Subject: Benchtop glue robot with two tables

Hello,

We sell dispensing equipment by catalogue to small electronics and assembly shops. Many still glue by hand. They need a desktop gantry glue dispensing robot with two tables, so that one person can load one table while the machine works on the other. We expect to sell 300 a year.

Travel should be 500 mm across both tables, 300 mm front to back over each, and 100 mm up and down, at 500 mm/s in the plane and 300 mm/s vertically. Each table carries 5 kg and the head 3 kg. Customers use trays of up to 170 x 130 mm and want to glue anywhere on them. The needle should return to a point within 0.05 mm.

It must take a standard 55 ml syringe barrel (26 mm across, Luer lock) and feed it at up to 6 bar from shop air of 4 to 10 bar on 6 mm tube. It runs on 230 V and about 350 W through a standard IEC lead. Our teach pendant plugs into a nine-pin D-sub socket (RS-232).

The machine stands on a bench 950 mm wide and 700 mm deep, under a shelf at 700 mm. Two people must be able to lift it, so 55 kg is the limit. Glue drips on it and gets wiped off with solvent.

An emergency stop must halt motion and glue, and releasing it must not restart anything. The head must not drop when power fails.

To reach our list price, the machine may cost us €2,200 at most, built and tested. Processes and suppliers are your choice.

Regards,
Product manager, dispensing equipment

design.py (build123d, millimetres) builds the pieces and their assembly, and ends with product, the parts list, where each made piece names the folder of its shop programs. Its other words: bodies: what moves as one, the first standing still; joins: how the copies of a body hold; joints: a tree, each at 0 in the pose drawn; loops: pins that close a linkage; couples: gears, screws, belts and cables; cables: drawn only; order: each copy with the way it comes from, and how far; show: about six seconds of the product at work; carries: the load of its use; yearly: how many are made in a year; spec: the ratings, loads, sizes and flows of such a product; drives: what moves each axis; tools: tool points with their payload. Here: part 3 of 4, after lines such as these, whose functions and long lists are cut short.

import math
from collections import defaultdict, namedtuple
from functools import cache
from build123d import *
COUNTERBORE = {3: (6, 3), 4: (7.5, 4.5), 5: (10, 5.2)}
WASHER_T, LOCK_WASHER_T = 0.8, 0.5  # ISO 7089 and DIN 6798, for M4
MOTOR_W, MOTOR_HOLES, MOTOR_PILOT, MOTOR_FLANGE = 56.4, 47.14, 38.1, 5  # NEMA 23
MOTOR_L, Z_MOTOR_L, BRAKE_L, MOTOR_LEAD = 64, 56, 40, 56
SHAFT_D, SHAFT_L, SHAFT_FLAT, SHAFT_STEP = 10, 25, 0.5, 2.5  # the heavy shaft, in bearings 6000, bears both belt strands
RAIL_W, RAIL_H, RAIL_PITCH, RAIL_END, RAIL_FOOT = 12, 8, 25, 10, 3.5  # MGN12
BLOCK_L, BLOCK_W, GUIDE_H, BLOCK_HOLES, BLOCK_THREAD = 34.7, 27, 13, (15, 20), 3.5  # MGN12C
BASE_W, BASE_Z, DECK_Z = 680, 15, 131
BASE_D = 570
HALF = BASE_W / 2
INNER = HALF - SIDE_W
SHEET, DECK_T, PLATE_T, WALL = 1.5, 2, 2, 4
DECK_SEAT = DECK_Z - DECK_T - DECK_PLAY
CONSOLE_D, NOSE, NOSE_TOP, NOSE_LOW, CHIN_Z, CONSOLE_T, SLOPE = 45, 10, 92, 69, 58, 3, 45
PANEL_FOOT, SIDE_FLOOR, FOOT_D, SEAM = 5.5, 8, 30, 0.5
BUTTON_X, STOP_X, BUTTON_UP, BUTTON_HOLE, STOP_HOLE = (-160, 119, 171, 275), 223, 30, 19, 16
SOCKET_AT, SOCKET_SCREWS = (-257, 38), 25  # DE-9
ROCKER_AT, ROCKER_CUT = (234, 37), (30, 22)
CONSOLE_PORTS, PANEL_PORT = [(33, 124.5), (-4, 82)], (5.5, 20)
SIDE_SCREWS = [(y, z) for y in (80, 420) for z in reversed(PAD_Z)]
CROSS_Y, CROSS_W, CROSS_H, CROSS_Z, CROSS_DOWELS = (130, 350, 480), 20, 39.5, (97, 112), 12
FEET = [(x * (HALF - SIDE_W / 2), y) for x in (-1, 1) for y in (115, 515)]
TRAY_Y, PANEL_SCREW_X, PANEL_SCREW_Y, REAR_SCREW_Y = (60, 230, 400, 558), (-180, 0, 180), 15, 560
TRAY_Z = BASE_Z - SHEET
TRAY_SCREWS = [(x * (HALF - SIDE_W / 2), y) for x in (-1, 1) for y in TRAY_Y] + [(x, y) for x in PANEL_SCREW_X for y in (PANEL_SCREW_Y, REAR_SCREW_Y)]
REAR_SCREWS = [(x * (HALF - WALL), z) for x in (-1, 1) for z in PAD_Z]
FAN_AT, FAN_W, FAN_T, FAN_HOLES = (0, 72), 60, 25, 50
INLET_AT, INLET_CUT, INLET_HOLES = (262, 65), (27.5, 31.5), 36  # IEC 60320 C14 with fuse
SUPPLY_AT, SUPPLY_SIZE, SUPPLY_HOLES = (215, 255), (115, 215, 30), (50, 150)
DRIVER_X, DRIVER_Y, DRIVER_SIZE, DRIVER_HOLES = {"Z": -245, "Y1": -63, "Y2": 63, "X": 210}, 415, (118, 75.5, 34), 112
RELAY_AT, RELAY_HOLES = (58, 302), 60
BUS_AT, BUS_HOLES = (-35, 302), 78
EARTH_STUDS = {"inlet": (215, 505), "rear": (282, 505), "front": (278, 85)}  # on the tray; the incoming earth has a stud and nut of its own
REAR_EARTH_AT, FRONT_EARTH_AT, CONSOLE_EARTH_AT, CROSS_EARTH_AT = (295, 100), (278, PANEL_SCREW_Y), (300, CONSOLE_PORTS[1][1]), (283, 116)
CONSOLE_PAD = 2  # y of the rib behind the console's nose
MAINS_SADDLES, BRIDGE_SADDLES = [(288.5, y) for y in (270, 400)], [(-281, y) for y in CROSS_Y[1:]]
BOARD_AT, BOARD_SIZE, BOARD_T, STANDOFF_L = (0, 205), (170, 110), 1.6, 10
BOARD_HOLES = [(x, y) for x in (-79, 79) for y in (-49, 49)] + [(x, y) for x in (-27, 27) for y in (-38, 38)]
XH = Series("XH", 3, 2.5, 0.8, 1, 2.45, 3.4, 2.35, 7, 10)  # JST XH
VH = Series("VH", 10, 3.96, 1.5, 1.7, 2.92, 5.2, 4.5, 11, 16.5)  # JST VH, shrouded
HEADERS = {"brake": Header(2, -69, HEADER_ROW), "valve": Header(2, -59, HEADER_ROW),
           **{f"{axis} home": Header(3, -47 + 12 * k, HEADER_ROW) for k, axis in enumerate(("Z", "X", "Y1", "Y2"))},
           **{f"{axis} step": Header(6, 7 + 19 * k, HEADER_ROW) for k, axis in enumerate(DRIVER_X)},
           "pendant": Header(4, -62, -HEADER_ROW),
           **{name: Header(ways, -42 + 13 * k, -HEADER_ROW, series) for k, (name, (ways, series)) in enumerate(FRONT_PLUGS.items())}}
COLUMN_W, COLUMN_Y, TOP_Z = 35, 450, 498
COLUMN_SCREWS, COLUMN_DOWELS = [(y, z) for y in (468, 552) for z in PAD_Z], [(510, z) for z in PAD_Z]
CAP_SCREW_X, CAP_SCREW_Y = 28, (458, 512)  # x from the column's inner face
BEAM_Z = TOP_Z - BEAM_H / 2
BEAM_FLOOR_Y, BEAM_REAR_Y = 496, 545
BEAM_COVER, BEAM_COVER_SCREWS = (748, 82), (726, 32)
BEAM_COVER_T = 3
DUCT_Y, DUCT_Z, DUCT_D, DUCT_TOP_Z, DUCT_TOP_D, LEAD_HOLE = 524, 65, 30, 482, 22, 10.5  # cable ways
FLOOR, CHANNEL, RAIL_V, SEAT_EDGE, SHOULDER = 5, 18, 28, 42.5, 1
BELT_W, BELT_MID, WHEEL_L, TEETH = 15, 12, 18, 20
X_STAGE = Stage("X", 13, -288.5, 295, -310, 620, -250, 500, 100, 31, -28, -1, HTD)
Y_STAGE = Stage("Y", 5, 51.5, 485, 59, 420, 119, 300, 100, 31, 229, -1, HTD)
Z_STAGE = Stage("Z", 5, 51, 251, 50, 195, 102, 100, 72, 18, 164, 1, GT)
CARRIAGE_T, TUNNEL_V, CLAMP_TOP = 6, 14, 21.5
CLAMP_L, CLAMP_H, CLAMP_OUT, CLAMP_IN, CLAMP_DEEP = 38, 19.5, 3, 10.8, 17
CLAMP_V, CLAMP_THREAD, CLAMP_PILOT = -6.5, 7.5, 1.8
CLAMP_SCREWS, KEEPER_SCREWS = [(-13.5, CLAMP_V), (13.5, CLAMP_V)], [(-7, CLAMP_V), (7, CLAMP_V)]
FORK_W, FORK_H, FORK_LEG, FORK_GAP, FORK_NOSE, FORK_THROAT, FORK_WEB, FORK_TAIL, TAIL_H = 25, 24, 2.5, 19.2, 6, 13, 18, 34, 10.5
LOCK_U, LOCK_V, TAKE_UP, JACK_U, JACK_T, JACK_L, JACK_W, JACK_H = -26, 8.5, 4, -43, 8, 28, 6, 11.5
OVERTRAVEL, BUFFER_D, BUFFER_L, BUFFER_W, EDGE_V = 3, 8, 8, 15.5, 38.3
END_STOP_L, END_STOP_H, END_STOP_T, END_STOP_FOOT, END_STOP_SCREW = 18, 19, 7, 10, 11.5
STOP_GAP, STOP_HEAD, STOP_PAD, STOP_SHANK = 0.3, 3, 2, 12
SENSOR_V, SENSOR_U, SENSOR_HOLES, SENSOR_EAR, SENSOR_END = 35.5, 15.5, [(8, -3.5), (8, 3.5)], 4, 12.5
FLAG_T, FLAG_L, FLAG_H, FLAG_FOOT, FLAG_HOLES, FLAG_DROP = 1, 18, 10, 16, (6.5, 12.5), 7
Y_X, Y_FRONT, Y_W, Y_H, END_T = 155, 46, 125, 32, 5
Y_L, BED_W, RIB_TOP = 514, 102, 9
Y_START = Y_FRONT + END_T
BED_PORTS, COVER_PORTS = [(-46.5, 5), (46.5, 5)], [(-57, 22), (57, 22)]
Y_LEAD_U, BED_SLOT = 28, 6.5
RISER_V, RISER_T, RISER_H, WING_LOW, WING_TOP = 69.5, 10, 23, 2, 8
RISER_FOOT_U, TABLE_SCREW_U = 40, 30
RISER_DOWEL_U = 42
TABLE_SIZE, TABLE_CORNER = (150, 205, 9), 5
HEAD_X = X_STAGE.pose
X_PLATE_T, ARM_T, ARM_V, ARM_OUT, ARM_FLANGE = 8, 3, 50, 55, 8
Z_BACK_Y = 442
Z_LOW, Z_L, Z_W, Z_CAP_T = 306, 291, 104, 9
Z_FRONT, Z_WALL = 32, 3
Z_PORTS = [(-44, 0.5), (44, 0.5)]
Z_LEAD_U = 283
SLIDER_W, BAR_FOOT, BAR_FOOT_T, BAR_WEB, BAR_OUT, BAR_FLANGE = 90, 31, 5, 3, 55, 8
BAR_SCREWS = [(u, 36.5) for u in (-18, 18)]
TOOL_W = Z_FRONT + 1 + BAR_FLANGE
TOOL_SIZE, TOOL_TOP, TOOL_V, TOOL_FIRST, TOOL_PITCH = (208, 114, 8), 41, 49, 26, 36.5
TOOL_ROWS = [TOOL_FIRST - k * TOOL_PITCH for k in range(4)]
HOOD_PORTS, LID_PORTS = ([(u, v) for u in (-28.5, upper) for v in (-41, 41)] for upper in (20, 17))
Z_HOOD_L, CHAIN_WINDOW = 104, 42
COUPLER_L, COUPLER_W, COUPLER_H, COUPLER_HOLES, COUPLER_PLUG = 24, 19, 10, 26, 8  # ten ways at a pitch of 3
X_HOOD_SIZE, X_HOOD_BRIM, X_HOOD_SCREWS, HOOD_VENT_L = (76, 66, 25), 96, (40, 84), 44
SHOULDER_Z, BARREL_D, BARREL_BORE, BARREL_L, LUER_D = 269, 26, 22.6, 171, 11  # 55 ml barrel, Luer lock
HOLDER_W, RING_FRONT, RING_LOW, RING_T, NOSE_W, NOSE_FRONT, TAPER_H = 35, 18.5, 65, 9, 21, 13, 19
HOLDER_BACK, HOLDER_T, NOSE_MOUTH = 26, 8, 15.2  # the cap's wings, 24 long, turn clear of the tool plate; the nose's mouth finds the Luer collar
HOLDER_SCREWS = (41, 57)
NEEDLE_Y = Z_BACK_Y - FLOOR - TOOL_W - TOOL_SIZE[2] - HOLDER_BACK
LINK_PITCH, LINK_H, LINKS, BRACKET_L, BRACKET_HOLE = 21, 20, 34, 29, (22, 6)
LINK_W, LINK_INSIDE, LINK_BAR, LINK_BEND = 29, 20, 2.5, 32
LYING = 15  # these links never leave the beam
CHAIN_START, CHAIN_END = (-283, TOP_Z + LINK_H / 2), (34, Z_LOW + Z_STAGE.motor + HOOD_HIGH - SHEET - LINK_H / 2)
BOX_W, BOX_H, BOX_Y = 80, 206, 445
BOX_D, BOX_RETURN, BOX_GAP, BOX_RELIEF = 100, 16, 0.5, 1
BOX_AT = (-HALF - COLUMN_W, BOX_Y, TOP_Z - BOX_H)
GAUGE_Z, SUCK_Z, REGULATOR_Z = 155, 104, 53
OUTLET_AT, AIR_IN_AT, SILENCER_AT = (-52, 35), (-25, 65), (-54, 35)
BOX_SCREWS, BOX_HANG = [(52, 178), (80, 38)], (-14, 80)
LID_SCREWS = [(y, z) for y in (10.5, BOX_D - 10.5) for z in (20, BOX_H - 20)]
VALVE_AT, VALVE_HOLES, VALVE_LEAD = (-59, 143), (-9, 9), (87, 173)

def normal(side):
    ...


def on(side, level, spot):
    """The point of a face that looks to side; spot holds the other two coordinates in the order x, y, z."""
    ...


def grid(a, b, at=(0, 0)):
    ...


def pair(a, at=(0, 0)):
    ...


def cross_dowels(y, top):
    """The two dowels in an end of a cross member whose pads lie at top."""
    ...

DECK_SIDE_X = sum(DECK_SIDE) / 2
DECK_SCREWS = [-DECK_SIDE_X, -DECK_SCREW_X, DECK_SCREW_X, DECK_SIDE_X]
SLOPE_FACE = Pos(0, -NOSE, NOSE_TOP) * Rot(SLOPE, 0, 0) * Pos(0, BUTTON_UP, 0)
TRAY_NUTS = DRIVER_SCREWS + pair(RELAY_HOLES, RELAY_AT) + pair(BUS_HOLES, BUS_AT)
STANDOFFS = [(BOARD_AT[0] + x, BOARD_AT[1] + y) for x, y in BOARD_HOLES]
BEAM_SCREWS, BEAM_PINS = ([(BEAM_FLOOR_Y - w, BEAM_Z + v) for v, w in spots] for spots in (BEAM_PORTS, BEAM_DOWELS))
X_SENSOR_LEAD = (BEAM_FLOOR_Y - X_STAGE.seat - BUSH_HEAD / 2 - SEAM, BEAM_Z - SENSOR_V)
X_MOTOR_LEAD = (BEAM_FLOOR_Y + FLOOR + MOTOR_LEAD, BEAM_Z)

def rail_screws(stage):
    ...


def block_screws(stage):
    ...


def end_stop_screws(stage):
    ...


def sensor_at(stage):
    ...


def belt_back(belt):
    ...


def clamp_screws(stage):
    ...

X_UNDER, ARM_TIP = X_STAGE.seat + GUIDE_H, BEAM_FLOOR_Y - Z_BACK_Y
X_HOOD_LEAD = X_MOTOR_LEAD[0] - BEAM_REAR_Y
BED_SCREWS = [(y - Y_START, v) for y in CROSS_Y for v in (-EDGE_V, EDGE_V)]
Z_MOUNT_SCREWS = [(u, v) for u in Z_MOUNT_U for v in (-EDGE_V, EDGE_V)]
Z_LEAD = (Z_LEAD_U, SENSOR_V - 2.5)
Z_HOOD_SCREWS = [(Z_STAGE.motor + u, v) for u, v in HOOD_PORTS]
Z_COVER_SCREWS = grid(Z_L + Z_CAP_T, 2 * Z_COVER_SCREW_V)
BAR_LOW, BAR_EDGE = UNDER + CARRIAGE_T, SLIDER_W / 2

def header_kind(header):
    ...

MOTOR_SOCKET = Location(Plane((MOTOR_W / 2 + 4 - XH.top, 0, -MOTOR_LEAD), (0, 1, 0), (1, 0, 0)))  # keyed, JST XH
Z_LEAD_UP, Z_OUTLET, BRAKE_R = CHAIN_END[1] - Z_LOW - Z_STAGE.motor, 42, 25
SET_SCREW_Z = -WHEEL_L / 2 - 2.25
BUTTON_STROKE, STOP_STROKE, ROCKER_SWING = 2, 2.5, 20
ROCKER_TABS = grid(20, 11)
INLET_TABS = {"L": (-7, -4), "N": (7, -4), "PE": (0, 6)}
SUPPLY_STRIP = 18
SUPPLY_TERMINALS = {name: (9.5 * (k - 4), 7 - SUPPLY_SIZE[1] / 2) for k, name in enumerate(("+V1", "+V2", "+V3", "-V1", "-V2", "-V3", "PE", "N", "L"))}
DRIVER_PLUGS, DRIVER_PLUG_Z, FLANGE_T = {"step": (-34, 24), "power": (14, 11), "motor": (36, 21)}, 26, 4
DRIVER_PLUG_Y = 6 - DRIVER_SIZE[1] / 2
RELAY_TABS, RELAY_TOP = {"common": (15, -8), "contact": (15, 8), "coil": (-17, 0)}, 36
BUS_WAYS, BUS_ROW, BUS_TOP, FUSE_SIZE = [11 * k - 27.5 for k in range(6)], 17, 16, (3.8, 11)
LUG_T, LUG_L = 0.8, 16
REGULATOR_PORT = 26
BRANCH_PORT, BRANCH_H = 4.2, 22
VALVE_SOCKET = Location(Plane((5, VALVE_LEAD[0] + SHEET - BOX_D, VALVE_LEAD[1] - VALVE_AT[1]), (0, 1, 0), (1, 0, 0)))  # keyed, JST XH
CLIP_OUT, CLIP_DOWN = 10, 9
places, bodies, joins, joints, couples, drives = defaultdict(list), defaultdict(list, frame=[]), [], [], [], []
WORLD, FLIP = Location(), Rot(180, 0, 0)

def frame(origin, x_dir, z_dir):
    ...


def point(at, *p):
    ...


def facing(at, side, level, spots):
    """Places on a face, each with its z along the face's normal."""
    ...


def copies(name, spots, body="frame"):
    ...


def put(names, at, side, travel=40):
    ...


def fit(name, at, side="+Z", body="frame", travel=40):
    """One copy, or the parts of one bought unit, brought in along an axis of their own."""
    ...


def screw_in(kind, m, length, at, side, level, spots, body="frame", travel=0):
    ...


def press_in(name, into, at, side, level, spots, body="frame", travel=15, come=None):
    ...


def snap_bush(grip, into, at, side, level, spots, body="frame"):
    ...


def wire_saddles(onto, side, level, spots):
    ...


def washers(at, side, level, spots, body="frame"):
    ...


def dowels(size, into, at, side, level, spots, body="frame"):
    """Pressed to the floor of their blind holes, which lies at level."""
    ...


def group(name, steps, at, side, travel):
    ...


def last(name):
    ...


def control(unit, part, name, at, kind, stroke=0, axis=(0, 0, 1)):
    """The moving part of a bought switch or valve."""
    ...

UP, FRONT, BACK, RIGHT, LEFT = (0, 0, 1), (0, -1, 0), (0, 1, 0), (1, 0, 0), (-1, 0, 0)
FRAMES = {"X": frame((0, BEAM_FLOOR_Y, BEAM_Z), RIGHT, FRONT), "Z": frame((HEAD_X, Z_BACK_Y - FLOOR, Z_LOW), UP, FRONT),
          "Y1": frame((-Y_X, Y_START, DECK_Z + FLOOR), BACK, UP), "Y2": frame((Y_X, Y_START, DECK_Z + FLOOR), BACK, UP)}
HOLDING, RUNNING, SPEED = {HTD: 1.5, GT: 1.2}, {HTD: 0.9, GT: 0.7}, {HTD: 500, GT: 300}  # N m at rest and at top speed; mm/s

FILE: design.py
def build_slide(axis, stage, fixed, moving, carriage, thick, extras=list):
    """Guides, motor, tensioner, belt, carriage, sensor and end stops of one axis, on its bed; set screws and all screws of moving parts get threadlocker."""
    at, belt, braked = FRAMES[axis], stage.belt, axis == "Z"
    rotor, wheel, under = f"{axis} rotor", f"{axis} idler", stage.seat + GUIDE_H
    steps = []
    for v in (RAIL_V, -RAIL_V):
        rail = copies(f"{stage.name} rail", at * Pos(stage.rail_from, v, stage.seat), fixed)
        steps.append(put(rail, at, "+Z"))
    steps.append(screw_in("Cap", 3, 10, at, "+Z", stage.seat + RAIL_FOOT, rail_screws(stage), fixed))
    blocks = copies(f"{stage.name} block", [at * Pos(u, v, stage.seat) for u, v in grid(2 * stage.block, 2 * RAIL_V, (stage.pose, 0))], moving)
    steps.append(put(blocks, at, "-X", stage.pose - stage.rail_from + stage.length))

    face, hub = at * Pos(stage.motor, 0, -FLOOR), at * Pos(stage.motor, 0, BELT_MID)
    case = copies("Z motor" if braked else "Motor", face * Rot(0, 0, 180 * (stage is Y_STAGE)), fixed)
    shaft = copies("Z rotor" if braked else "Rotor", face, rotor)
    brake = copies("Z brake", face * Pos(0, 0, -Z_MOTOR_L), fixed) if braked else []
    steps += group(f"{axis} motor", [put(case + shaft + brake, at, "+Z"), fit(f"Pulley {belt.name}", hub, body=rotor),
                                     screw_in("Set", 4, 4, hub, "+X", belt.bore / 2 - SHAFT_FLAT + 4, [(0, SET_SCREW_Z)], rotor)], at, "-Z", 90)
    steps.append(screw_in("Cap", 4, 12, face, "-Z", -MOTOR_FLANGE, grid(MOTOR_HOLES, MOTOR_HOLES), fixed, 110))

    fork, middle = at * Pos(stage.idler, 0, 0), at * Pos(stage.idler, 0, BELT_MID)
    steps += group(f"{axis} tensioner", [fit("Idler fork", fork, body=fixed),
                                         put(copies(f"Idler {belt.name}", middle, wheel) + copies(f"Idler sleeve {belt.name}", middle, fixed), at, "+X", 30),
                                         fit("Idler axle", fork, "-Z", fixed, 30)], at, "+Z", 40)
    steps += [fit("Jack block", fork * Pos(JACK_U, 0, 0), body=fixed),
              screw_in("Cap", 4, 16, fork, "+Z", JACK_H, [(JACK_U, -LOCK_V), (JACK_U, LOCK_V)], fixed)]

    slide = at * Pos(stage.pose, 0, 0)
    clamp = slide * Pos(0, belt_back(belt), CLAMP_TOP)
    steps += group(f"{axis} belt clamp", [
        fit(f"Toothed plate {belt.name}", clamp, body=moving),
        dowels("4x10", last(f"Toothed plate {belt.name}"), clamp, "+Z", CLAMP_PILOT - 10, [(0, CLAMP_V)], moving),
        fit("Belt clamp", clamp, "-Z", moving), screw_in("Countersunk", 3, 8, clamp, "-Z", -CLAMP_H, KEEPER_SCREWS, moving)], at, "+Z", 40)
    loop = copies(f"{stage.name} belt", at * Pos((stage.idler + stage.motor) / 2, 0, BELT_MID), fixed)
    locks = [(LOCK_U, -LOCK_V), (LOCK_U, LOCK_V)]
    steps += [{"put": loop, "in_place": "threaded"},
              screw_in("Hexagon", 4, 20, fork, "-X", JACK_U - JACK_T / 2, [(0, JACK_W)], fixed),
              washers(fork, "+Z", TAIL_H, locks, fixed), screw_in("Cap", 4, 16, fork, "+Z", TAIL_H + WASHER_T, locks, fixed)]

    homeward = Rot(0, 0, 90 - 90 * stage.home)
    flag = slide * homeward * Pos(stage.length / 2, SENSOR_V, under + CARRIAGE_T / 2)
    steps += group(f"{axis} carriage", [fit(carriage, slide, body=moving), fit("Flag", flag, "+X", moving),
                                        screw_in("Cap", 3, 6, flag, "+X", FLAG_T, [(-v, 0) for v in FLAG_HOLES], moving), *extras()], at, "+Z", 60)
    sensor = at * Pos(*sensor_at(stage), stage.seat) * homeward
    steps += [screw_in("Cap", 3, thick, slide, "+Z", under + thick - COUNTERBORE[3][1], block_screws(stage), moving),
              screw_in("Countersunk", 3, round(under + thick - CLAMP_TOP + CLAMP_THREAD), slide, "+Z", under + thick, clamp_screws(stage), moving),
              fit("Home sensor", sensor, body=fixed), screw_in("Cap", 3, 10, sensor, "+Z", SENSOR_EAR, SENSOR_HOLES, fixed)]
    for spot, end, angle in zip(end_stop_screws(stage), ("near", "far"), (180, 0)):
        stop = at * Pos(*spot, stage.seat) * Rot(0, 0, angle) * Pos(-END_STOP_SCREW, 0, 0)
        if braked and end == "near":
            bolt = copies("Stop bolt", facing(stop, "-X", STOP_GAP - BUFFER_L - OVERTRAVEL, [(0, BUFFER_W)]), fixed)
            lock = copies("Nut M3", facing(stop, "-X", 0, [(0, BUFFER_W)]), fixed)
            cushion = group("stop bolt", [put(bolt, stop, "-X"), put(lock, stop, "+X", 15)], stop, "-X", 15)
        else:
            cushion = [put(copies("Buffer", facing(stop, "-X", 0, [(0, BUFFER_W)]), fixed), stop, "-X", 12)]
        steps += group(f"{axis} {end} stop", [fit("End stop", stop, body=fixed), *cushion], at, "+Z", 40)
    steps.append(screw_in("Cap", 4, 16, at, "+Z", stage.seat + END_STOP_FOOT, end_stop_screws(stage), fixed))

    along, across = list(point(at, 1, 0, 0) - at.position), list(point(at, 0, 0, 1) - at.position)
    lead, pulley = TEETH * belt.pitch, last(f"Pulley {belt.name}")
    joints.extend([  # a slide's range is the controller's; the buffers stand OVERTRAVEL beyond it, Z's stop bolt STOP_GAP
        {"name": axis, "type": "slide", "on": fixed, "moves": moving, "at": list(point(slide, 0, 0, stage.seat + RAIL_H)), "axis": along,
         "range": [stage.low - stage.pose, stage.low + stage.travel - stage.pose]},
        {"name": rotor, "type": "hinge", "on": fixed, "moves": rotor, "at": list(hub.position), "axis": across},
        {"name": wheel, "type": "hinge", "on": fixed, "moves": wheel, "at": list(middle.position), "axis": across}])
    couples.extend([{"follows": rotor, "drive": axis, "ratio": -360 / lead, "between": [pulley, last("Belt clamp")], "belt": loop[0]},
                    {"follows": wheel, "drive": rotor, "between": [last(f"Idler {belt.name}"), pulley], "belt": loop[0]}])
    newtons = 2000 * math.pi / lead
    drives.append({"joint": axis, "by": case + shaft, "rated": int(RUNNING[belt] * newtons), "peak": int(HOLDING[belt] * newtons), "speed": SPEED[belt], "brake": braked})
    return steps


SIDES = ((-1, "left", "-X"), (1, "right", "+X"))
# Each earth point's pad, and the way that each of its lugs points
EARTHS = {"inlet stud": (Pos(*EARTH_STUDS["inlet"], BASE_Z), (0,)), "rear stud": (Pos(*EARTH_STUDS["rear"], BASE_Z), (90, -135)),
          "front stud": (Pos(*EARTH_STUDS["front"], BASE_Z), (-90, 0, 90)), "front panel": (Pos(*FRONT_EARTH_AT, BASE_Z + PANEL_FOOT), (90,)),
          "rear panel": (frame(on("-Y", BASE_D, REAR_EARTH_AT), RIGHT, FRONT), (-90,)), "console": (frame(on("+Y", CONSOLE_PAD, CONSOLE_EARTH_AT), RIGHT, BACK), (0,)),
          "cross member": (frame(on("+Y", CROSS_Y[-1] + CROSS_W / 2, CROSS_EARTH_AT), RIGHT, BACK), (90,))}


def lug(name, k=0):
    pad, angles = EARTHS[name]
    return pad * Pos(0, 0, LOCK_WASHER_T + k * LUG_T) * Rot(0, 0, angles[k])


def earth_point(name, stud=False):
    """A serrated washer that bites into the pad, the lugs on it, and a nut or screw."""
    pad, angles = EARTHS[name]
    top = LOCK_WASHER_T + len(angles) * LUG_T
    return [fit("Lock washer", pad, travel=15), *[fit("Earth lug", lug(name, k), travel=15) for k in range(len(angles))],
            fit("Nut M4", pad * Pos(0, 0, top), travel=15) if stud else screw_in("Button", 4, 6, pad, "+Z", top, [(0, 0)])]


def bonding_screws(side, level, spots):
    """Screws on serrated washers, which earth the piece that they hold."""
    return [put(copies("Lock washer", facing(WORLD, side, level, spots)), WORLD, side, 15),
            screw_in("Button", 4, 8, WORLD, side, level + sum(normal(side)) * LOCK_WASHER_T, spots)]


def build_frame():
    bars = copies("Cross member", [Pos(0, y, DECK_Z) for y in CROSS_Y])
    steps = [put(bars, WORLD, "+Z"), wire_saddles(bars[1:], "-Z", DECK_Z - CROSS_H, BRIDGE_SADDLES), *earth_point("cross member")]
    steps += [dowels("4x10", bar, WORLD, out, side * (INNER - 6), cross_dowels(y, DECK_Z)) for bar, y in zip(bars, CROSS_Y) for side, _, out in SIDES]
    steps += [dowels("5x12", bars[k], WORLD, "+Z", DECK_Z - 7.5, pair(2 * Y_X, (0, CROSS_Y[k]))) for k in (0, -1)]
    for side, name, out in SIDES:
        steps += [fit(f"Side member {name}", Pos(side * INNER, 0, 0), out),
                  screw_in("Cap", 6, 16, WORLD, out, side * (INNER + WALL), [(y, z) for y in CROSS_Y for z in CROSS_Z], travel=50),
                  dowels("6x10", last(f"Side member {name}"), WORLD, out, side * (HALF - 5), COLUMN_DOWELS)]
    return steps + [put(copies("Foot", facing(WORLD, "+Z", BASE_Z, FEET)), WORLD, "-Z")]


def build_y_unit(axis, table):
    at = FRAMES[axis]
    slide, top = at * Pos(Y_STAGE.pose, 0, 0), WING_TOP + RISER_H

    def risers():
        return [put(copies("Riser", [slide * Pos(0, v, WING_TOP) for v in (-RISER_V, RISER_V)], table), at, "+Z"),
                screw_in("Countersunk", 4, 12, slide, "-Z", WING_LOW, grid(2 * RISER_FOOT_U, 2 * RISER_V), table),
                dowels("4x10", last("Riser"), slide, "+Z", top - 6, pair(2 * RISER_DOWEL_U, (0, RISER_V)), table)]

    steps = group(f"{axis} unit", [fit("Y bed", at), snap_bush(WALL, last("Y bed"), at, "-Z", -FLOOR, [(Y_LEAD_U, -SENSOR_V)]),
                                   *build_slide(axis, Y_STAGE, "frame", table, "Saddle", CARRIAGE_T, risers),
                                   fit("Motor plug", places["Motor"][-1] * MOTOR_SOCKET, travel=25)], at, "+Z", 90)
    steps += [screw_in("Cap", 4, 16, at, "+Z", Y_STAGE.seat - COUNTERBORE[4][1], BED_SCREWS, travel=45), fit("Y cover", at)]
    for end in (at * frame((0, 0, 0), FRONT, LEFT), at * frame((Y_L, 0, 0), BACK, RIGHT)):
        steps += [fit("Y end plate", end, travel=20), screw_in("Pan", 4, 12, end, "+Z", END_T, BED_PORTS), screw_in("Pan", 3, 12, end, "+Z", END_T, COVER_PORTS)]
    return steps + [fit("Table", slide * Pos(0, 0, top), body=table),
                    screw_in("Cap", 4, 12, slide, "+Z", top + TABLE_SIZE[2] - COUNTERBORE[4][1], grid(2 * TABLE_SCREW_U, 2 * RISER_V), table)]

def build_bridge():
    """The X unit is pushed onto the left column by its dowels; the right column then goes onto the dowels of beam and base at once."""
    at, hood = FRAMES["X"], frame((X_STAGE.motor, BEAM_REAR_Y, BEAM_Z), RIGHT, BACK)

    def stand(side, name, out, bushes):
        post = [fit(f"Column {name}", Pos(side * HALF, 0, 0)), *[snap_bush(WALL, f"Column {name}-1", WORLD, face, x, [spot]) for face, x, spot in bushes]]
        return [*group(f"{name} column", post, WORLD, out, 40), screw_in("Cap", 6, 12, WORLD, out, side * (HALF + WALL), COLUMN_SCREWS, travel=50)]

    def beam_screws(side, _, out):
        return screw_in("Cap", 6, 16, WORLD, out, side * (HALF + WALL), BEAM_SCREWS, travel=55)

    def head_dowels():
        return [dowels("4x10", "X carriage-1", at, "+Z", ARM_TIP - 5, [(HEAD_X, -ARM_V), (HEAD_X, ARM_V)], "head")]

    steps = stand(*SIDES[0], [("+X", -HALF, X_SENSOR_LEAD), ("-X", -HALF - COLUMN_W, (BOX_Y + VALVE_LEAD[0], BOX_AT[2] + VALVE_LEAD[1]))])
    steps += group("X unit", [fit("Beam", at), *[dowels("5x12", "Beam-1", WORLD, out, side * (HALF - 8), BEAM_PINS) for side, _, out in SIDES],
                              *build_slide("X", X_STAGE, "frame", "head", "X carriage", X_PLATE_T, head_dowels),
                              fit("Motor plug", places["Motor"][-1] * MOTOR_SOCKET, travel=25),
                              fit("X hood", hood), screw_in("Button", 4, 8, hood, "+Z", SHEET, grid(*X_HOOD_SCREWS)),
                              snap_bush(DECK_T, "X hood-1", hood, "+X", X_HOOD_SIZE[0] / 2, [(0, X_HOOD_LEAD)])], WORLD, "+X", 40)
    steps += [beam_screws(*SIDES[0]), *stand(*SIDES[1], [("-X", HALF, X_MOTOR_LEAD)]), beam_screws(*SIDES[1])]
    cover = frame((0, COLUMN_Y, BEAM_Z), RIGHT, FRONT)
    return steps + [fit("Beam cover", cover), screw_in("Pan", 4, 10, cover, "+Z", BEAM_COVER_T, grid(*BEAM_COVER_SCREWS)),
                    fit("Column cap", Pos(HALF, 0, TOP_Z)), fit("Hanger cap", Pos(-HALF, 0, TOP_Z)),
                    screw_in("Button", 4, 8, WORLD, "+Z", TOP_Z + PLATE_T, [s for y in CAP_SCREW_Y for s in pair(BASE_W + 2 * CAP_SCREW_X, (0, y))])]


def chain_headings(shift):
    """The direction of each link, in degrees, with the head moved by shift along X."""
    start, bend = 21 + shift / (2 * LINK_PITCH), 6
    for _ in range(60):
        headings = [180 * min(max((k - start) / bend, 0), 1) for k in range(LINKS)]
        x, z = chain_pins(headings)[-1]
        wider = (CHAIN_END[1] - z) * math.pi / (2 * LINK_PITCH)
        start, bend = start + (CHAIN_END[0] + shift - x) / (2 * LINK_PITCH) - wider / 2, bend + wider
    return headings


def chain_pins(headings):
    pins = [CHAIN_START]
    for a in map(math.radians, headings):
        pins.append((pins[-1][0] + LINK_PITCH * math.cos(a), pins[-1][1] + LINK_PITCH * math.sin(a)))
    return pins


def link_body(k):
    return "frame" if k < LYING else f"chain link {k + 1}"


HEADINGS = chain_headings(0)
LINK_FRAMES = [Pos(x, DUCT_Y, z) * Rot(0, -a, 0) for (x, z), a in zip(chain_pins(HEADINGS), HEADINGS + [180])]


def build_chain():
    holes = [(BRACKET_HOLE[0], k * BRACKET_HOLE[1]) for k in (-1, 1)]
    steps = [fit("Chain anchor", LINK_FRAMES[0])]
    for k, at in enumerate(LINK_FRAMES[:-1]):
        steps.append({"put": copies("Chain link", at, link_body(k)), "in_place": "opened"})
        if k >= LYING:
            bent = HEADINGS[k] - HEADINGS[k - 1]
            joints.append({"name": f"chain pin {k + 1}", "type": "hinge", "on": link_body(k - 1), "moves": link_body(k), "at": list(at.position),
                           "axis": FRONT, "range": [-bent, LINK_BEND - bent], "limp": True})
    steps.append({"put": copies("Chain driver", LINK_FRAMES[-1], "head"), "in_place": "opened"})
    steps.append(put(copies("Nut M3", facing(LINK_FRAMES[-1], "+Z", LINK_BAR - LINK_H / 2, holes), "head"), LINK_FRAMES[-1], "+Z", 25))
    return [*group("drag chain", steps, WORLD, "+Y", 70),
            screw_in("Button", 3, 6, LINK_FRAMES[0], "+Z", LINK_BAR - LINK_H / 2, [(-x, y) for x, y in holes]),
            screw_in("Button", 3, 8, LINK_FRAMES[-1], "-Z", -LINK_H / 2 - SHEET, holes, "head")]


COUPLER = Pos(HEAD_X, DUCT_Y, CHAIN_END[1] + LINK_H / 2)


def build_head():
    at = FRAMES["Z"]
    slide, hood = at * Pos(Z_STAGE.pose, 0, 0), at * Pos(Z_STAGE.motor, 0, -FLOOR)
    side_bars = [s for bar in (slide, slide * Rot(0, 0, 180))
                 for s in (fit("Side bar", bar, body="tool"), screw_in("Countersunk", 4, 10, bar, "+Z", BAR_LOW + BAR_FOOT_T, BAR_SCREWS, "tool"))]
    folded = [fit("Z hood", hood, body="head"), press_in("Clinch nut M4", "Z hood-1", hood, "-Z", -SHEET, HOOD_PORTS, "head"),
              press_in("Clinch nut M4", "Z hood-1", hood, "+Z", SHEET - Z_HOOD_L, LID_PORTS, "head"),
              fit("Head coupler", COUPLER, "-Z", "head", 90), screw_in("Button", 3, 6, COUPLER, "+Z", SHEET, [(0, k * COUPLER_HOLES / 2) for k in (-1, 1)], "head")]
    steps = [fit("Z body", at, body="head"), screw_in("Cap", 4, 12, at, "+Z", Z_STAGE.seat - COUNTERBORE[4][1], Z_MOUNT_SCREWS, "head", 50),
             snap_bush(WALL, "Z body-1", at, "-Z", -FLOOR, [Z_LEAD], "head"),
             *build_slide("Z", Z_STAGE, "head", "tool", "Z slider", CARRIAGE_T), *side_bars,
             *group("Z hood", folded, hood, "-Z", 110), screw_in("Cap", 4, 12, at, "+Z", Z_STAGE.seat + SHOULDER - COUNTERBORE[4][1], Z_HOOD_SCREWS, "head", 50),
             *build_chain(), {"put": copies("Head plug", COUPLER, "head"), "path": [[COUPLER_PLUG + 1, 0, 0], [0, 40, 0]]}]
    lid = hood * Pos(0, 0, -Z_HOOD_L - SHEET)
    clip = lid * Pos(*LID_PORTS[2], 0) * FLIP
    steps += [fit("Hood lid", lid, "-Z", "head"), screw_in("Button", 4, 8, lid, "-Z", 0, LID_PORTS[:2] + LID_PORTS[3:], "head"),
              fit("Tube clip", clip, body="head"), screw_in("Button", 4, 8, clip, "+Z", 1.5, [(0, 0)], "head")]
    for end in (at * frame((0, 0, 0), FRONT, LEFT), at * frame((Z_L, 0, 0), BACK, RIGHT)):
        steps += [fit("Z cap", end, body="head"), screw_in("Cap", 4, 12, end, "+Z", Z_CAP_T - COUNTERBORE[4][1], Z_PORTS, "head")]
    cover = at * Pos(Z_L / 2, 0, Z_FRONT - PLATE_T)
    return steps + [fit("Z cover", cover, body="head"), screw_in("Pan", 3, 8, cover, "+Z", PLATE_T, Z_COVER_SCREWS, "head"),
                    fit("Tool plate", slide * Pos(0, 0, TOOL_W), body="tool"),
                    screw_in("Cap", 5, 10, slide, "+Z", TOOL_W + TOOL_SIZE[2] - COUNTERBORE[5][1], [(u, v) for u in TOOL_ROWS[:2] for v in (-TOOL_V, TOOL_V)], "tool")]


SYRINGE = Pos(HEAD_X, NEEDLE_Y, SHOULDER_Z)


def build_syringe():
    at, rim = SYRINGE, SYRINGE * Pos(0, 0, BARREL_L)
    loaded = [fit("Barrel", at, body="tool"), fit("Piston", at, body="tool", travel=BARREL_L), fit("Tip", at, "-Z", "tool", 15),
              {**put(copies("Barrel cap", rim, "tool") + copies("Cap seal", rim * Pos(0, 0, -6.4), "tool"), at, "+Z", 20), "turn": {"at": list(rim.position), "axis": UP, "angle": 90}}]
    joins.append(["Cap seal-1", "Barrel-1", "press"])  # an O-ring squeezed by a fifth
    return [fit("Syringe holder", at, "-Y", "tool"), screw_in("Countersunk", 4, 16, at, "-Y", HOLDER_BACK - HOLDER_T, [(0, z) for z in HOLDER_SCREWS], "tool"),
            *group("syringe", loaded, at, "+Z", 280),
            screw_in("Pan", 4, 8, at, "-Y", -BARREL_D / 2 - 8, [(0, RING_LOW + RING_T / 2)], "tool"),
            screw_in("Pan", 4, 10, at, "-Y", -LUER_D / 2 - 10, [(0, -RING_T / 2)], "tool")]


SOCKET = frame((SOCKET_AT[0], 0, SOCKET_AT[1]), RIGHT, FRONT)
ROCKER = frame((ROCKER_AT[0], 0, ROCKER_AT[1]), RIGHT, FRONT)
INLET = frame((INLET_AT[0], BASE_D + SHEET, INLET_AT[1]), LEFT, BACK)
FAN = frame((FAN_AT[0], BASE_D, FAN_AT[1]), RIGHT, FRONT)
BOARD = Pos(*BOARD_AT, TRAY_Z + STANDOFF_L)
FUSES = (2, 1, 5, 5, 5, 5)  # A: the board, its watch on the switched rail, the four drivers
header_copies = {}


def build_console():
    controls = [fit("Console", WORLD), *earth_point("console")]
    switches = [(x, "Button", "Button cap", "Button nut", f"{name} button", BUTTON_STROKE) for x, name in zip(BUTTON_X, ("left start", "home", "purge", "right start"))]
    for x, unit, part, nut, name, stroke in switches + [(STOP_X, "Stop switch", "Stop mushroom", "Stop nut", "emergency stop", STOP_STROKE)]:
        at = SLOPE_FACE * Pos(x, 0, 0)
        controls += [put(copies(unit, at) + control(unit, part, name, at, "slide", -stroke), at, "+Z"), fit(nut, at * Pos(0, 0, -CONSOLE_T) * FLIP)]
    mains = copies("Rocker switch", ROCKER) + control("Rocker switch", "Rocker", "mains rocker", ROCKER, "hinge", ROCKER_SWING, BACK)
    panel = [fit("Front panel", WORLD), *earth_point("front panel"),
             put(mains, ROCKER, "+Z"), fit("Pendant socket + Socket insert", SOCKET, "-Z"),
             put(copies("Jack screw", [SOCKET * Pos(x, y, 0) * Rot(0, 0, 30) for x, y in pair(SOCKET_SCREWS)]), SOCKET, "+Z")]
    joins.append(["Rocker switch-1", "Front panel-1", "snap"])
    steps = group("front", panel + group("console", controls, WORLD, "+Z", 20), WORLD, "-Y", 70)
    for side, _, out in SIDES:
        plate = frame((side * (HALF + SHEET / 2) - SHEET / 2, 0, 0), BACK, RIGHT)
        steps += [put(copies("Side plate", plate), WORLD, out),
                  screw_in("Button", 4, 8, WORLD, out, side * (HALF + SHEET), [*CONSOLE_PORTS, PANEL_PORT, *SIDE_SCREWS[:-1]]),
                  *bonding_screws(out, side * (HALF + SHEET), SIDE_SCREWS[-1:])]
    return steps


def build_electrics():
    joints.append({"name": "fan", "type": "hinge", "on": "frame", "moves": "fan wheel", "at": list(FAN.position), "axis": FRONT})
    rear = [fit("Rear panel", Pos(0, BASE_D, 0)),
            press_in("Clinch nut M4", "Rear panel-1", WORLD, "+Z", BASE_Z + SHEET, [(x, REAR_SCREW_Y) for x in PANEL_SCREW_X]),
            press_in("Earth stud", "Rear panel-1", WORLD, "-Y", BASE_D + SHEET, [REAR_EARTH_AT], come="+Y"), *earth_point("rear panel", stud=True),
            put(copies("Fan", FAN) + copies("Fan wheel", FAN, "fan wheel"), FAN, "+Z"), screw_in("Button", 4, 30, FAN, "-Z", -SHEET, grid(FAN_HOLES, FAN_HOLES)),
            put(copies("Nut M4", facing(FAN, "+Z", FAN_T, grid(FAN_HOLES, FAN_HOLES))), FAN, "+Z"),
            fit("Mains inlet", INLET), screw_in("Pan", 3, 8, INLET, "+Z", 3, pair(INLET_HOLES)),
            put(copies("Nut M3", facing(INLET, "-Z", -SHEET, pair(INLET_HOLES))), INLET, "-Z")]
    tray = [fit("Tray", Pos(0, 0, TRAY_Z)), press_in("Clinch nut M3", "Tray-1", WORLD, "-Z", TRAY_Z, TRAY_NUTS),
            press_in("Standoff", "Tray-1", WORLD, "+Z", TRAY_Z, STANDOFFS, come="-Z"), press_in("Earth stud", "Tray-1", WORLD, "+Z", TRAY_Z, list(EARTH_STUDS.values()), come="-Z"),
            fit("Power supply", Pos(*SUPPLY_AT, BASE_Z)), washers(WORLD, "-Z", TRAY_Z, grid(*SUPPLY_HOLES, SUPPLY_AT)),
            screw_in("Button", 4, 5, WORLD, "-Z", TRAY_Z - WASHER_T, grid(*SUPPLY_HOLES, SUPPLY_AT)),  # screws may enter the supply by 3 at most
            put(copies("Stepper driver", [Pos(x, DRIVER_Y, BASE_Z) for x in DRIVER_X.values()]), WORLD, "+Z"),
            fit("Relay", Pos(*RELAY_AT, BASE_Z)), fit("Fuse block", Pos(*BUS_AT, BASE_Z)), screw_in("Pan", 3, 8, WORLD, "+Z", BASE_Z + FLANGE_T, TRAY_NUTS)]
    tray.append(wire_saddles(["Tray-1"] * 2, "+Z", BASE_Z, MAINS_SADDLES))
    for amps, x in zip(FUSES, BUS_WAYS):
        tray.append(fit(f"Fuse {amps} A", Pos(BUS_AT[0] + x, BUS_AT[1], BASE_Z)))
        joins.append([last(f"Fuse {amps} A"), "Fuse block-1", "press"])  # spring clips grip its blades
    for name, header in HEADERS.items():
        header_copies[name], = copies(f"Header {header_kind(header)}", BOARD * Pos(header.x, header.y, BOARD_T))
        joins.append([header_copies[name], "Motion board-1", "solder"])
    tray += [*group("motion board", [fit("Motion board", BOARD), put(list(header_copies.values()), WORLD, "+Z")], WORLD, "+Z", 40),
             screw_in("Button", 3, 6, BOARD, "+Z", BOARD_T, BOARD_HOLES)]
    return [*group("rear panel", rear, WORLD, "+Y", 50), screw_in("Button", 4, 8, WORLD, "+Y", BASE_D + SHEET, REAR_SCREWS),
            *group("tray", tray, WORLD, "-Z", 60), screw_in("Button", 4, 8, WORLD, "-Z", TRAY_Z, TRAY_SCREWS),
            *[step for name in EARTH_STUDS for step in earth_point(f"{name} stud", stud=True)]]


def close_base():
    plugs = [{"put": copies(f"Plug {header_kind(h)}", BOARD * Pos(h.x, h.y, BOARD_T)), "path": [[0, 0, 50], [-h.x, 0, 0], [0, 0, 130]]} for h in HEADERS.values()]
    panels = copies("Deck", Pos(0, 0, DECK_SEAT)) + copies("Deck side", [Pos(side * DECK_SIDE_X, 0, DECK_SEAT) for side, _, _ in SIDES])
    return [*plugs, put(panels, WORLD, "+Y", BASE_D), *bonding_screws("+Z", DECK_SEAT + DECK_T, [(x, CROSS_Y[-1]) for x in DECK_SCREWS])]


BOX = Pos(*BOX_AT)
GAUGE, SUCK, REGULATOR = (BOX * frame((-BOX_W / 2, 0, z), RIGHT, FRONT) for z in (GAUGE_Z, SUCK_Z, REGULATOR_Z))
OUTLET, AIR_IN = BOX * Pos(*OUTLET_AT, BOX_H), BOX * Pos(*AIR_IN_AT, 0) * FLIP
BRANCH = BOX * Pos(*AIR_IN_AT, 16)
VENTURI, VALVE = BOX * Pos(*SILENCER_AT, SHEET), BOX * Pos(VALVE_AT[0], BOX_D - SHEET, VALVE_AT[1])


def build_air_box():
    behind = Pos(0, 0, -SHEET) * FLIP
    gauge = copies("Gauge", GAUGE) + copies("Gauge dial", GAUGE) + copies("Gauge hand", GAUGE * Rot(0, 0, 222)) + copies("Gauge window", GAUGE)
    joins.extend([["Gauge dial-1", "Gauge-1", "press"], ["Gauge hand-1", "Gauge dial-1", "press"], ["Gauge window-1", "Gauge-1", "crimp"]])  # the hand turns with the pressure
    joins.append(["Air branch-1", "Air inlet-1", "press"])  # the inlet's toothed collet grips the stem
    steps = [fit("Air box", BOX),
             *[{"put": press_in("Clinch nut M3", "Air box-1", BOX, "+X", 2 * SHEET - BOX_W, spots)["put"], "path": [[5, 0, 0], [0, way * 25, 0], [-20, 0, 0]]}
               for way, spots in ((1, LID_SCREWS[:2]), (-1, LID_SCREWS[2:]))],
             {"put": press_in("Clinch nut M3", "Air box-1", BOX, "-Z", BOX_H - SHEET, [BOX_HANG])["put"], "path": [[0, 0, -10], [0, -20, 0], [-BOX_W, 0, 0]]},
             {"put": copies("Regulator", REGULATOR) + control("Regulator", "Regulator knob", "pressure knob", REGULATOR, "hinge"), "path": [[0, 46.5, 0], [-BOX_W, 0, 0]]},
             fit("Regulator nut", REGULATOR),
             {"put": copies("Needle valve", SUCK), "path": [[0, 30, 0], [-BOX_W, 0, 0]]}, fit("Needle valve nut", SUCK),
             put(control("Needle valve", "Needle knob", "suck-back knob", SUCK * Rot(0, 0, -10), "hinge"), SUCK, "+Z"),
             put(gauge, GAUGE, "+Z", 50), fit("Gauge nut", GAUGE * behind, travel=45),
             fit("Air outlet", OUTLET), fit("Bulkhead nut", OUTLET * behind, travel=16), fit("Air inlet", AIR_IN), fit("Bulkhead nut", AIR_IN * behind, travel=16),
             {"put": copies("Air branch", BRANCH), "path": [[0, 0, 14], [-BOX_W, 0, 0]]},
             fit("Venturi", VENTURI, "-X", travel=50), fit("Silencer", VENTURI * behind),
             {"put": copies("Solenoid valve", VALVE), "path": [[0, -18, 0], [-BOX_W, 0, 0]]},
             screw_in("Button", 3, 6, VALVE, "+Y", SHEET, [(0, z) for z in VALVE_HOLES])]
    return [*group("air box", steps, WORLD, "-X", 40), screw_in("Button", 4, 6, BOX, "-X", -SHEET, BOX_SCREWS, travel=BOX_W),
            screw_in("Button", 3, 6, BOX, "+Z", BOX_H + PLATE_T, [BOX_HANG]),
            {"put": copies("Valve plug", VALVE * VALVE_SOCKET), "path": [[XH.top, 0, 0], [0, -25, 0], [-BOX_W, 0, 0]]},
            fit("Air box lid", BOX * frame((-BOX_W, 0, 0), BACK, RIGHT), "-Z"), screw_in("Button", 3, 6, BOX, "-X", -BOX_W, LID_SCREWS)]


axes = [*build_y_unit("Y1", "left table"), *build_y_unit("Y2", "right table"), *build_bridge(), *build_head()]
order = [*build_frame(), *build_console(), *build_electrics(), *axes, *build_air_box(), *close_base(), *build_syringe()]


# ================================================================ leads and tubes
def run(d, *corners, body="frame", bend=5):
    """Points and directions along straight runs, with bends of up to bend diameters' radius between them."""
    corners = [Vector(*c) for c in corners]
    legs = [b - a for a, b in zip(corners, corners[1:])]
    ways = [leg.normalized() for leg in legs]
    turns = [0] + [math.tan(math.radians(a.get_angle(b)) / 2) for a, b in zip(ways, ways[1:])] + [0]
    room = [(leg.length - 0.6) / max(a + b, 1e-6) for leg, a, b in zip(legs, turns, turns[1:])]
    through = [(corners[0], ways[0])]
    for k, corner in enumerate(corners[1:-1]):
        r, (a, b) = min(bend * d, *room[k:k + 2]), ways[k:k + 2]
        crown = corner + (b - a).normalized() * r * (math.hypot(1, turns[k + 1]) - 1)
        through += [(corner - a * r * turns[k + 1], a), (crown, (a + b).normalized()), (corner + b * r * turns[k + 1], b)]
    return [[body, list(p), list(way)] for p, way in through + [(corners[-1], ways[-1])]]


def lead(d, colour, through):
    return {"d": d, "finish": f"{colour} plastic", "through": through}


def level(z, *spots):
    """Corners at one height, over the given points."""
    return [(*tuple(s)[:2], z) for s in spots]


def hop(d, colour, start, end, z, *via):
    """Up from one terminal, along at height z, and down to the other."""
    return lead(d, colour, run(d, start, *level(z, start, *via, end), end))


def plug(name):
    header = HEADERS[name]
    return point(BOARD, header.x, header.y - 0.5, BOARD_T + header.series.top)


def driver(axis, name):
    return Vector(DRIVER_X[axis] + DRIVER_PLUGS[name][0], DRIVER_Y + DRIVER_PLUG_Y, BASE_Z + DRIVER_PLUG_Z)


def supply(name):
    return point(Pos(*SUPPLY_AT, BASE_Z), *SUPPLY_TERMINALS[name], SUPPLY_STRIP)


def relay(name):
    return point(Pos(*RELAY_AT, BASE_Z), *RELAY_TABS[name], RELAY_TOP)


def bus(way, row=1):
    """A way's outlet on the fuse block, or with row -1 the feed terminal in front of it."""
    return point(Pos(*BUS_AT, BASE_Z), BUS_WAYS[way], row * BUS_ROW, BUS_TOP)


def lug_end(name, k=0, beyond=0):
    return point(lug(name, k), LUG_L + beyond, 0, 2)


MAINS_D, POWER_D, MOTOR_D, SIGNAL_D, CORE_D, TUBE_D = 2.6, 4, 5, 3, 1.6, 4


def mains_leads():
    leads = []
    for name, colour, lane, pole in (("L", "brown", 297, 0), ("N", "blue", 292, 1)):
        tab, fed, switched = point(INLET, *INLET_TABS[name], -28), point(ROCKER, *ROCKER_TABS[2 + pole], -28), point(ROCKER, *ROCKER_TABS[pole], -28)
        end = supply(name)
        leads += [lead(MAINS_D, colour, run(MAINS_D, tab, (tab.X, 525, tab.Z), (lane, 440, fed.Z), (lane, 110, fed.Z), (fed.X, 50, fed.Z), fed)),
                  lead(MAINS_D, colour, run(MAINS_D, switched, (switched.X, 55, switched.Z), (end.X, 115, 58), *level(58, end), end))]
    tab, console, earth = point(INLET, *INLET_TABS["PE"], -28), lug_end("console", beyond=12), supply("PE")

    def bond(stud, k, out, *corners):
        return lead(MAINS_D, "green", run(MAINS_D, lug_end(stud, k), lug_end(stud, k, out), *corners))

    def over(stud, k, out, z):
        return level(z, lug_end(stud, k, out))[0]

    return leads + [bond("inlet stud", 0, 14, over("inlet stud", 0, 14, 48), (tab.X, 525, tab.Z), tab),
                    bond("rear stud", 0, 19, lug_end("rear panel", beyond=29), lug_end("rear panel")),
                    bond("rear stud", 1, 12, over("rear stud", 1, 12, 66), lug_end("cross member", beyond=18), lug_end("cross member")),
                    bond("front stud", 0, 11, lug_end("front panel", beyond=11), lug_end("front panel")),
                    bond("front stud", 1, 10, (INNER - 6, 40, 50), (console.X, 20, console.Z), console, lug_end("console")),
                    bond("front stud", 2, 24, *level(66, lug_end("front stud", 2, 24), earth), earth)]


def base_leads():
    apart, wide = Vector(XH.pitch / 2, 0, 0), Vector(VH.pitch / 2, 0, 0)
    leads = [hop(SIGNAL_D, "red", supply("+V1"), relay("common"), 74), hop(SIGNAL_D, "red", relay("contact"), bus(5, -1), 78),
             hop(SIGNAL_D, "black", supply("-V2"), bus(3, -1), 66), hop(SIGNAL_D, "red", supply("+V3"), bus(0, -1), 70),
             hop(CORE_D, "red", bus(0) - apart, plug("supply") - wide, 52), hop(CORE_D, "black", bus(0) + apart, plug("supply") + wide, 54),
             hop(SIGNAL_D, "red", bus(1), plug("switched"), 57), hop(SIGNAL_D, "grey", relay("coil"), plug("coil"), 66)]
    for k, axis in enumerate(DRIVER_X):
        leads += [hop(POWER_D, "red", bus(k + 2), driver(axis, "power"), 68), hop(POWER_D, "grey", plug(f"{axis} step"), driver(axis, "step"), 62)]
    for k, (name, x, deep) in enumerate([(f"button {k + 1}", x, 30) for k, x in enumerate(BUTTON_X)] + [("stop", STOP_X, 32)]):
        bend = point(SLOPE_FACE, x, 0, -48 - 4.5 * k)
        via = [(x, 70 + 5 * k), (plug(name).X, 95 + 5 * k)] if x > 0 else [(x, 90)]
        corners = [point(SLOPE_FACE, x, 0, -deep), *level(bend.Z, bend, *via)]
        for way, colour in ((-1, "red"), (1, "grey")):
            pole = plug(name) + way * (HEADERS[name].ways - 1) * apart
            leads.append(lead(CORE_D, colour, run(CORE_D, *[Vector(*c) + way * apart + (0, 0, way * (n > 1)) for n, c in enumerate(corners)], *level(bend.Z + way, pole), pole)))
    back, fan = point(SOCKET, 0, 0, -14), point(FAN, -FAN_W / 2, 5, 12)
    leads += [lead(SIGNAL_D, "grey", run(SIGNAL_D, back, (back.X, 50, back.Z), *level(55, (back.X + 20, 100), plug("pendant")), plug("pendant"))),
              lead(SIGNAL_D, "black", run(SIGNAL_D, *level(fan.Z, fan, (-50, fan.Y), (-35, 230), plug("fan")), plug("fan")))]
    for axis in ("Y1", "Y2"):
        at, end = FRAMES[axis], driver(axis, "motor")
        start = point(at, Y_STAGE.motor - MOTOR_W / 2 - 4, 0, -FLOOR - MOTOR_LEAD)
        leads.append(lead(MOTOR_D, "black", run(MOTOR_D, *level(start.Z, start, (start.X, 470), end), end)))
        (u, v), w, end = sensor_at(Y_STAGE), Y_STAGE.seat + SENSOR_EAR / 2, plug(f"{axis} home")
        hole = point(at, Y_LEAD_U - 2, v, w)
        leads.append(lead(SIGNAL_D, "black", run(SIGNAL_D, point(at, u - SENSOR_END, v, w), hole, *level(85, hole, end), end, bend=3)))
    return leads


def down_left_column(x, y, z, end, lane):
    """From the column's foot through the side member to a terminal in the base."""
    return [*level(z, (x, y), (lane, y), (lane, end.Y + 45), end), end]


def chain_lead(d, colour, across, end, lane):
    """From the base up the left column, through the beam's top and the drag chain, to the head plug."""
    y, x, (x0, z0) = DUCT_Y + across, -HALF - 22, CHAIN_START
    knee = x0 - BRACKET_L - 3
    through = run(d, *down_left_column(x, y, DUCT_Z - 0.8 * across, end, lane)[::-1], (x, y, z0 + x - knee), (knee, y, z0), (x0, y, z0))
    for k, at in enumerate(LINK_FRAMES[:-1]):
        if k >= LYING - 1:
            through.append([link_body(k), list(point(at, LINK_PITCH / 2, across, 0)), list(point(at, 1, 0, 0) - at.position)])
    return lead(d, colour, through + run(d, *level(CHAIN_END[1], (CHAIN_END[0] - LINK_PITCH / 2, y), (HEAD_X + COUPLER_L / 2 + COUPLER_PLUG, y)), body="head"))


def pigtail(d, across, turn, *corners):
    """From the head coupler to the Z motor, its brake or its sensor; it turns at x = turn."""
    return lead(d, "black", run(d, *level(CHAIN_END[1], (HEAD_X - COUPLER_L / 2, DUCT_Y + across), (turn, DUCT_Y + across)), *corners, body="head", bend=3))


def bridge_leads():
    z, (sensor_u, _) = CHAIN_END[1], sensor_at(Z_STAGE)
    ear = point(FRAMES["Z"], sensor_u + SENSOR_END, Z_LEAD[1], Z_STAGE.seat + SENSOR_EAR / 2)
    hole, shaft, outlet = Z_LOW + Z_LEAD_U, Z_LOW + Z_STAGE.motor, Z_BACK_Y + Z_OUTLET
    motor_x, brake_x = HEAD_X - 27.5, HEAD_X - BRAKE_R - 3
    leads = [chain_lead(MOTOR_D, "black", -5, driver("Z", "motor"), -285), pigtail(MOTOR_D, -5, motor_x, (motor_x, outlet, z), (HEAD_X - 6, outlet, z)),
             chain_lead(SIGNAL_D, "black", 0, plug("Z home"), -279), pigtail(SIGNAL_D, 0, ear.X, (ear.X, 495, z), (ear.X, 460, hole), (ear.X, ear.Y, hole), ear),
             chain_lead(SIGNAL_D, "black", 5, plug("brake"), -275), pigtail(SIGNAL_D, 5, brake_x - 14, *level(shaft, (brake_x - 14, DUCT_Y + 5), (brake_x, DUCT_Y + 5)))]
    start, x, y = point(FRAMES["X"], sensor_at(X_STAGE)[0] - SENSOR_END, -SENSOR_V, X_STAGE.seat + SENSOR_EAR / 2), -HALF - 22, X_SENSOR_LEAD[0] - 6
    leads.append(lead(SIGNAL_D, "black", run(SIGNAL_D, start, (x, y, start.Z), (x, y, 330), (x, DUCT_Y - 10, 200),
                                             *down_left_column(x, DUCT_Y - 10, DUCT_Z + 5, plug("X home"), -291))))
    start, x = point(VALVE * VALVE_SOCKET, 0, 0, XH.top), -HALF - 17
    leads.append(lead(SIGNAL_D, "black", run(SIGNAL_D, start, (x, start.Y, start.Z), *down_left_column(x, start.Y, DUCT_Z - 4, plug("valve"), -271))))
    start, x, end = (X_STAGE.motor + MOTOR_W / 2 + 4, *X_MOTOR_LEAD), HALF + 22, driver("X", "motor")
    return leads + [lead(MOTOR_D, "black", run(MOTOR_D, start, (x, *X_MOTOR_LEAD), (x, start[1], 350), (x, DUCT_Y, 200), *level(DUCT_Z, (x, DUCT_Y), (290, DUCT_Y), end), end, bend=4))]


def air_tubes():
    def tube(*corners):
        return lead(TUBE_D, "#d5dada", run(TUBE_D, *corners))

    def u_turn(a, b, y):
        return tube(a, (a.X, y, a.Z), (b.X, y, b.Z), b)

    def elbow(a, b):
        """From an upright port to one that looks along y."""
        return tube(a, (a.X, a.Y, b.Z), b)

    out, port_p = point(REGULATOR, -REGULATOR_PORT, 0, -37), point(VALVE, 0, -27, -7)
    tubes = [elbow(point(BRANCH, BRANCH_PORT, 0, BRANCH_H), point(REGULATOR, REGULATOR_PORT, 0, -37)), elbow(point(BRANCH, -BRANCH_PORT, 0, BRANCH_H), point(SUCK, 9, 0, -27)),
             u_turn(point(SUCK, -9, 0, -27), point(VENTURI, 5, 18, 10), 518), elbow(point(VALVE, 0, -11, -21), point(VENTURI, -5, 18, 10)),
             u_turn(out, port_p, (out.Y + port_p.Y) / 2), u_turn(point(REGULATOR, 0, REGULATOR_PORT, -37), point(GAUGE, 0, 0, -40), 505),
             elbow(point(OUTLET, 0, 0, -16), point(VALVE, 0, -27, 7))]
    clip = point(places["Tube clip"][0], -CLIP_DOWN, 0, CLIP_OUT)
    beside = HEAD_X + Z_W / 2 + 3
    (x, y, z), r, turns, pitch = (-60, 566, 561), 13, 6.5, 5  # a recoiling spiral behind the Z hood gives the tube its length for all of X
    coil = [["head", [x + pitch * a / math.tau, y + r * math.sin(a), z - r * math.cos(a)], [pitch / math.tau / r, math.cos(a), math.sin(a)]]
            for a in (k * math.pi / 4 for k in range(int(8 * turns) + 1))]
    loop = [["frame", list(point(OUTLET, 0, 0, 12)), [0.2, 0, 1]], ["frame", [-362, 485, 555], [1, 0.1, 0]], ["frame", [-320, 492, 549], [1, 0.2, -0.38]],
            ["head", [-84, y - r, 546], [1, 0, 0.4]], ["head", [x - 12, y - r, z - r - 1], [1, 0, 0.2]], *coil, ["head", [x + turns * pitch + 12, y - r, z + r - 1], [1, 0, -0.15]],
            *run(TUBE_D, clip, (beside, clip.Y, clip.Z), (beside, 505, clip.Z + 10), body="head", bend=3), ["head", [36, 485, 585], [1, -0.9, 0.45]],
            ["head", [76, 470, 595], [1, -0.6, 0]], ["head", [118, 425, 547], [0, -0.5, -1]], ["tool", [70, 380, 502], [-1, -0.3, 0]],
            ["tool", [11, NEEDLE_Y, 517], [-1, 0, 0]], ["tool", list(point(SYRINGE, 0, 0, BARREL_L + 27)), [0, 0, -1]]]
    return tubes + [lead(TUBE_D, "#d5dada", loop)]


def work_cycle():
    show, now = [], dict.fromkeys(FRAMES, 0)

    def go(seconds, **target):
        """A straight move of the axes; the drag chain rolls along with X."""
        start, parts = dict(now), max(math.ceil(abs(target.get("X", now["X"]) - now["X"]) / 14), 1)
        for part in range(1, parts + 1):
            now.update({axis: start[axis] + (value - start[axis]) * part / parts for axis, value in target.items()})
            turned = [a - b for a, b in zip(chain_headings(now["X"]), HEADINGS)]
            show.append({"move": {**now, **{f"chain pin {k + 1}": turned[k] - turned[k - 1] for k in range(LYING, LINKS)}}, "seconds": seconds / parts, "steady": True})

    work, load, down, half = NEEDLE_Y - Y_START - Y_STAGE.pose, Y_STAGE.low - Y_STAGE.pose, Z_STAGE.low - Z_STAGE.pose, 28
    for table, other, way in (("Y1", "Y2", -1), ("Y2", "Y1", 1)):
        near, far = way * (Y_X - half) - HEAD_X, way * (Y_X + half) - HEAD_X
        go(0.7, X=near, **{table: work - half, other: load})
        go(0.4, Z=down)
        go(0.35, X=far)
        go(0.35, **{table: work + half})
        go(0.35, X=near)
        go(0.35, **{table: work - half})
        go(0.4, Z=20)
    go(0.6, X=0, Y1=0, Y2=0, Z=0)
    return show


# ================================================================ pieces
SILVER, BRIGHT, WHITE = "#dfe3e3 anodised aluminium", "aluminium", "#eef1f3 paint"

MADE = {
    ("aluminium 6063-T6", SILVER): ["Side member left", "Side member right", "Console", "Front panel", "Column left", "Column right", "Beam", "Y bed", "Y cover", "Z body"],
    ("aluminium 6061-T6", SILVER): ["X carriage", "Saddle", "Side bar", "Y end plate", "Riser", "Table", "Z cap", "Z slider", "Tool plate", "Syringe holder"],
    ("aluminium 6061-T6", BRIGHT): ["Cross member", "Belt clamp", "Toothed plate 3M", "Toothed plate 2GT", "Idler fork", "Jack block", "End stop"],
    ("aluminium 5052-H32", SILVER): ["Side plate", "Beam cover", "Column cap", "Hanger cap", "Z cover", "Z hood", "Hood lid", "X hood"],
    ("stainless steel 304", "#e4e7e7 stainless steel"): ["Deck", "Deck side", "Flag"],
    ("stainless steel 303", "stainless steel"): ["Idler axle"],
    ("steel DC01", WHITE): ["Rear panel", "Air box", "Air box lid"],
    ("galvanised steel DX51D", "zinc steel"): ["Tray"],
    ("FR4", "green plastic"): ["Motion board"],
}


def thread(male, d, pitch, side, face, spots, length):
    """Threads that run from a face of a bought part, against its normal."""
    return [{"male": male, "d": d, "pitch": pitch, "from": list(on(side, face, s)), "to": list(on(side, face, s) - normal(side) * length)} for s in spots]


def neck(d, pitch, top, length, male=True):
    return thread(male, d, pitch, "+Z", top, [(0, 0)], length)


def bought(name, finish, material, grams, threads=None):
    return {"bought": name, "finish": finish, "material": material, "grams": grams, **({"threads": threads} if threads else {})}
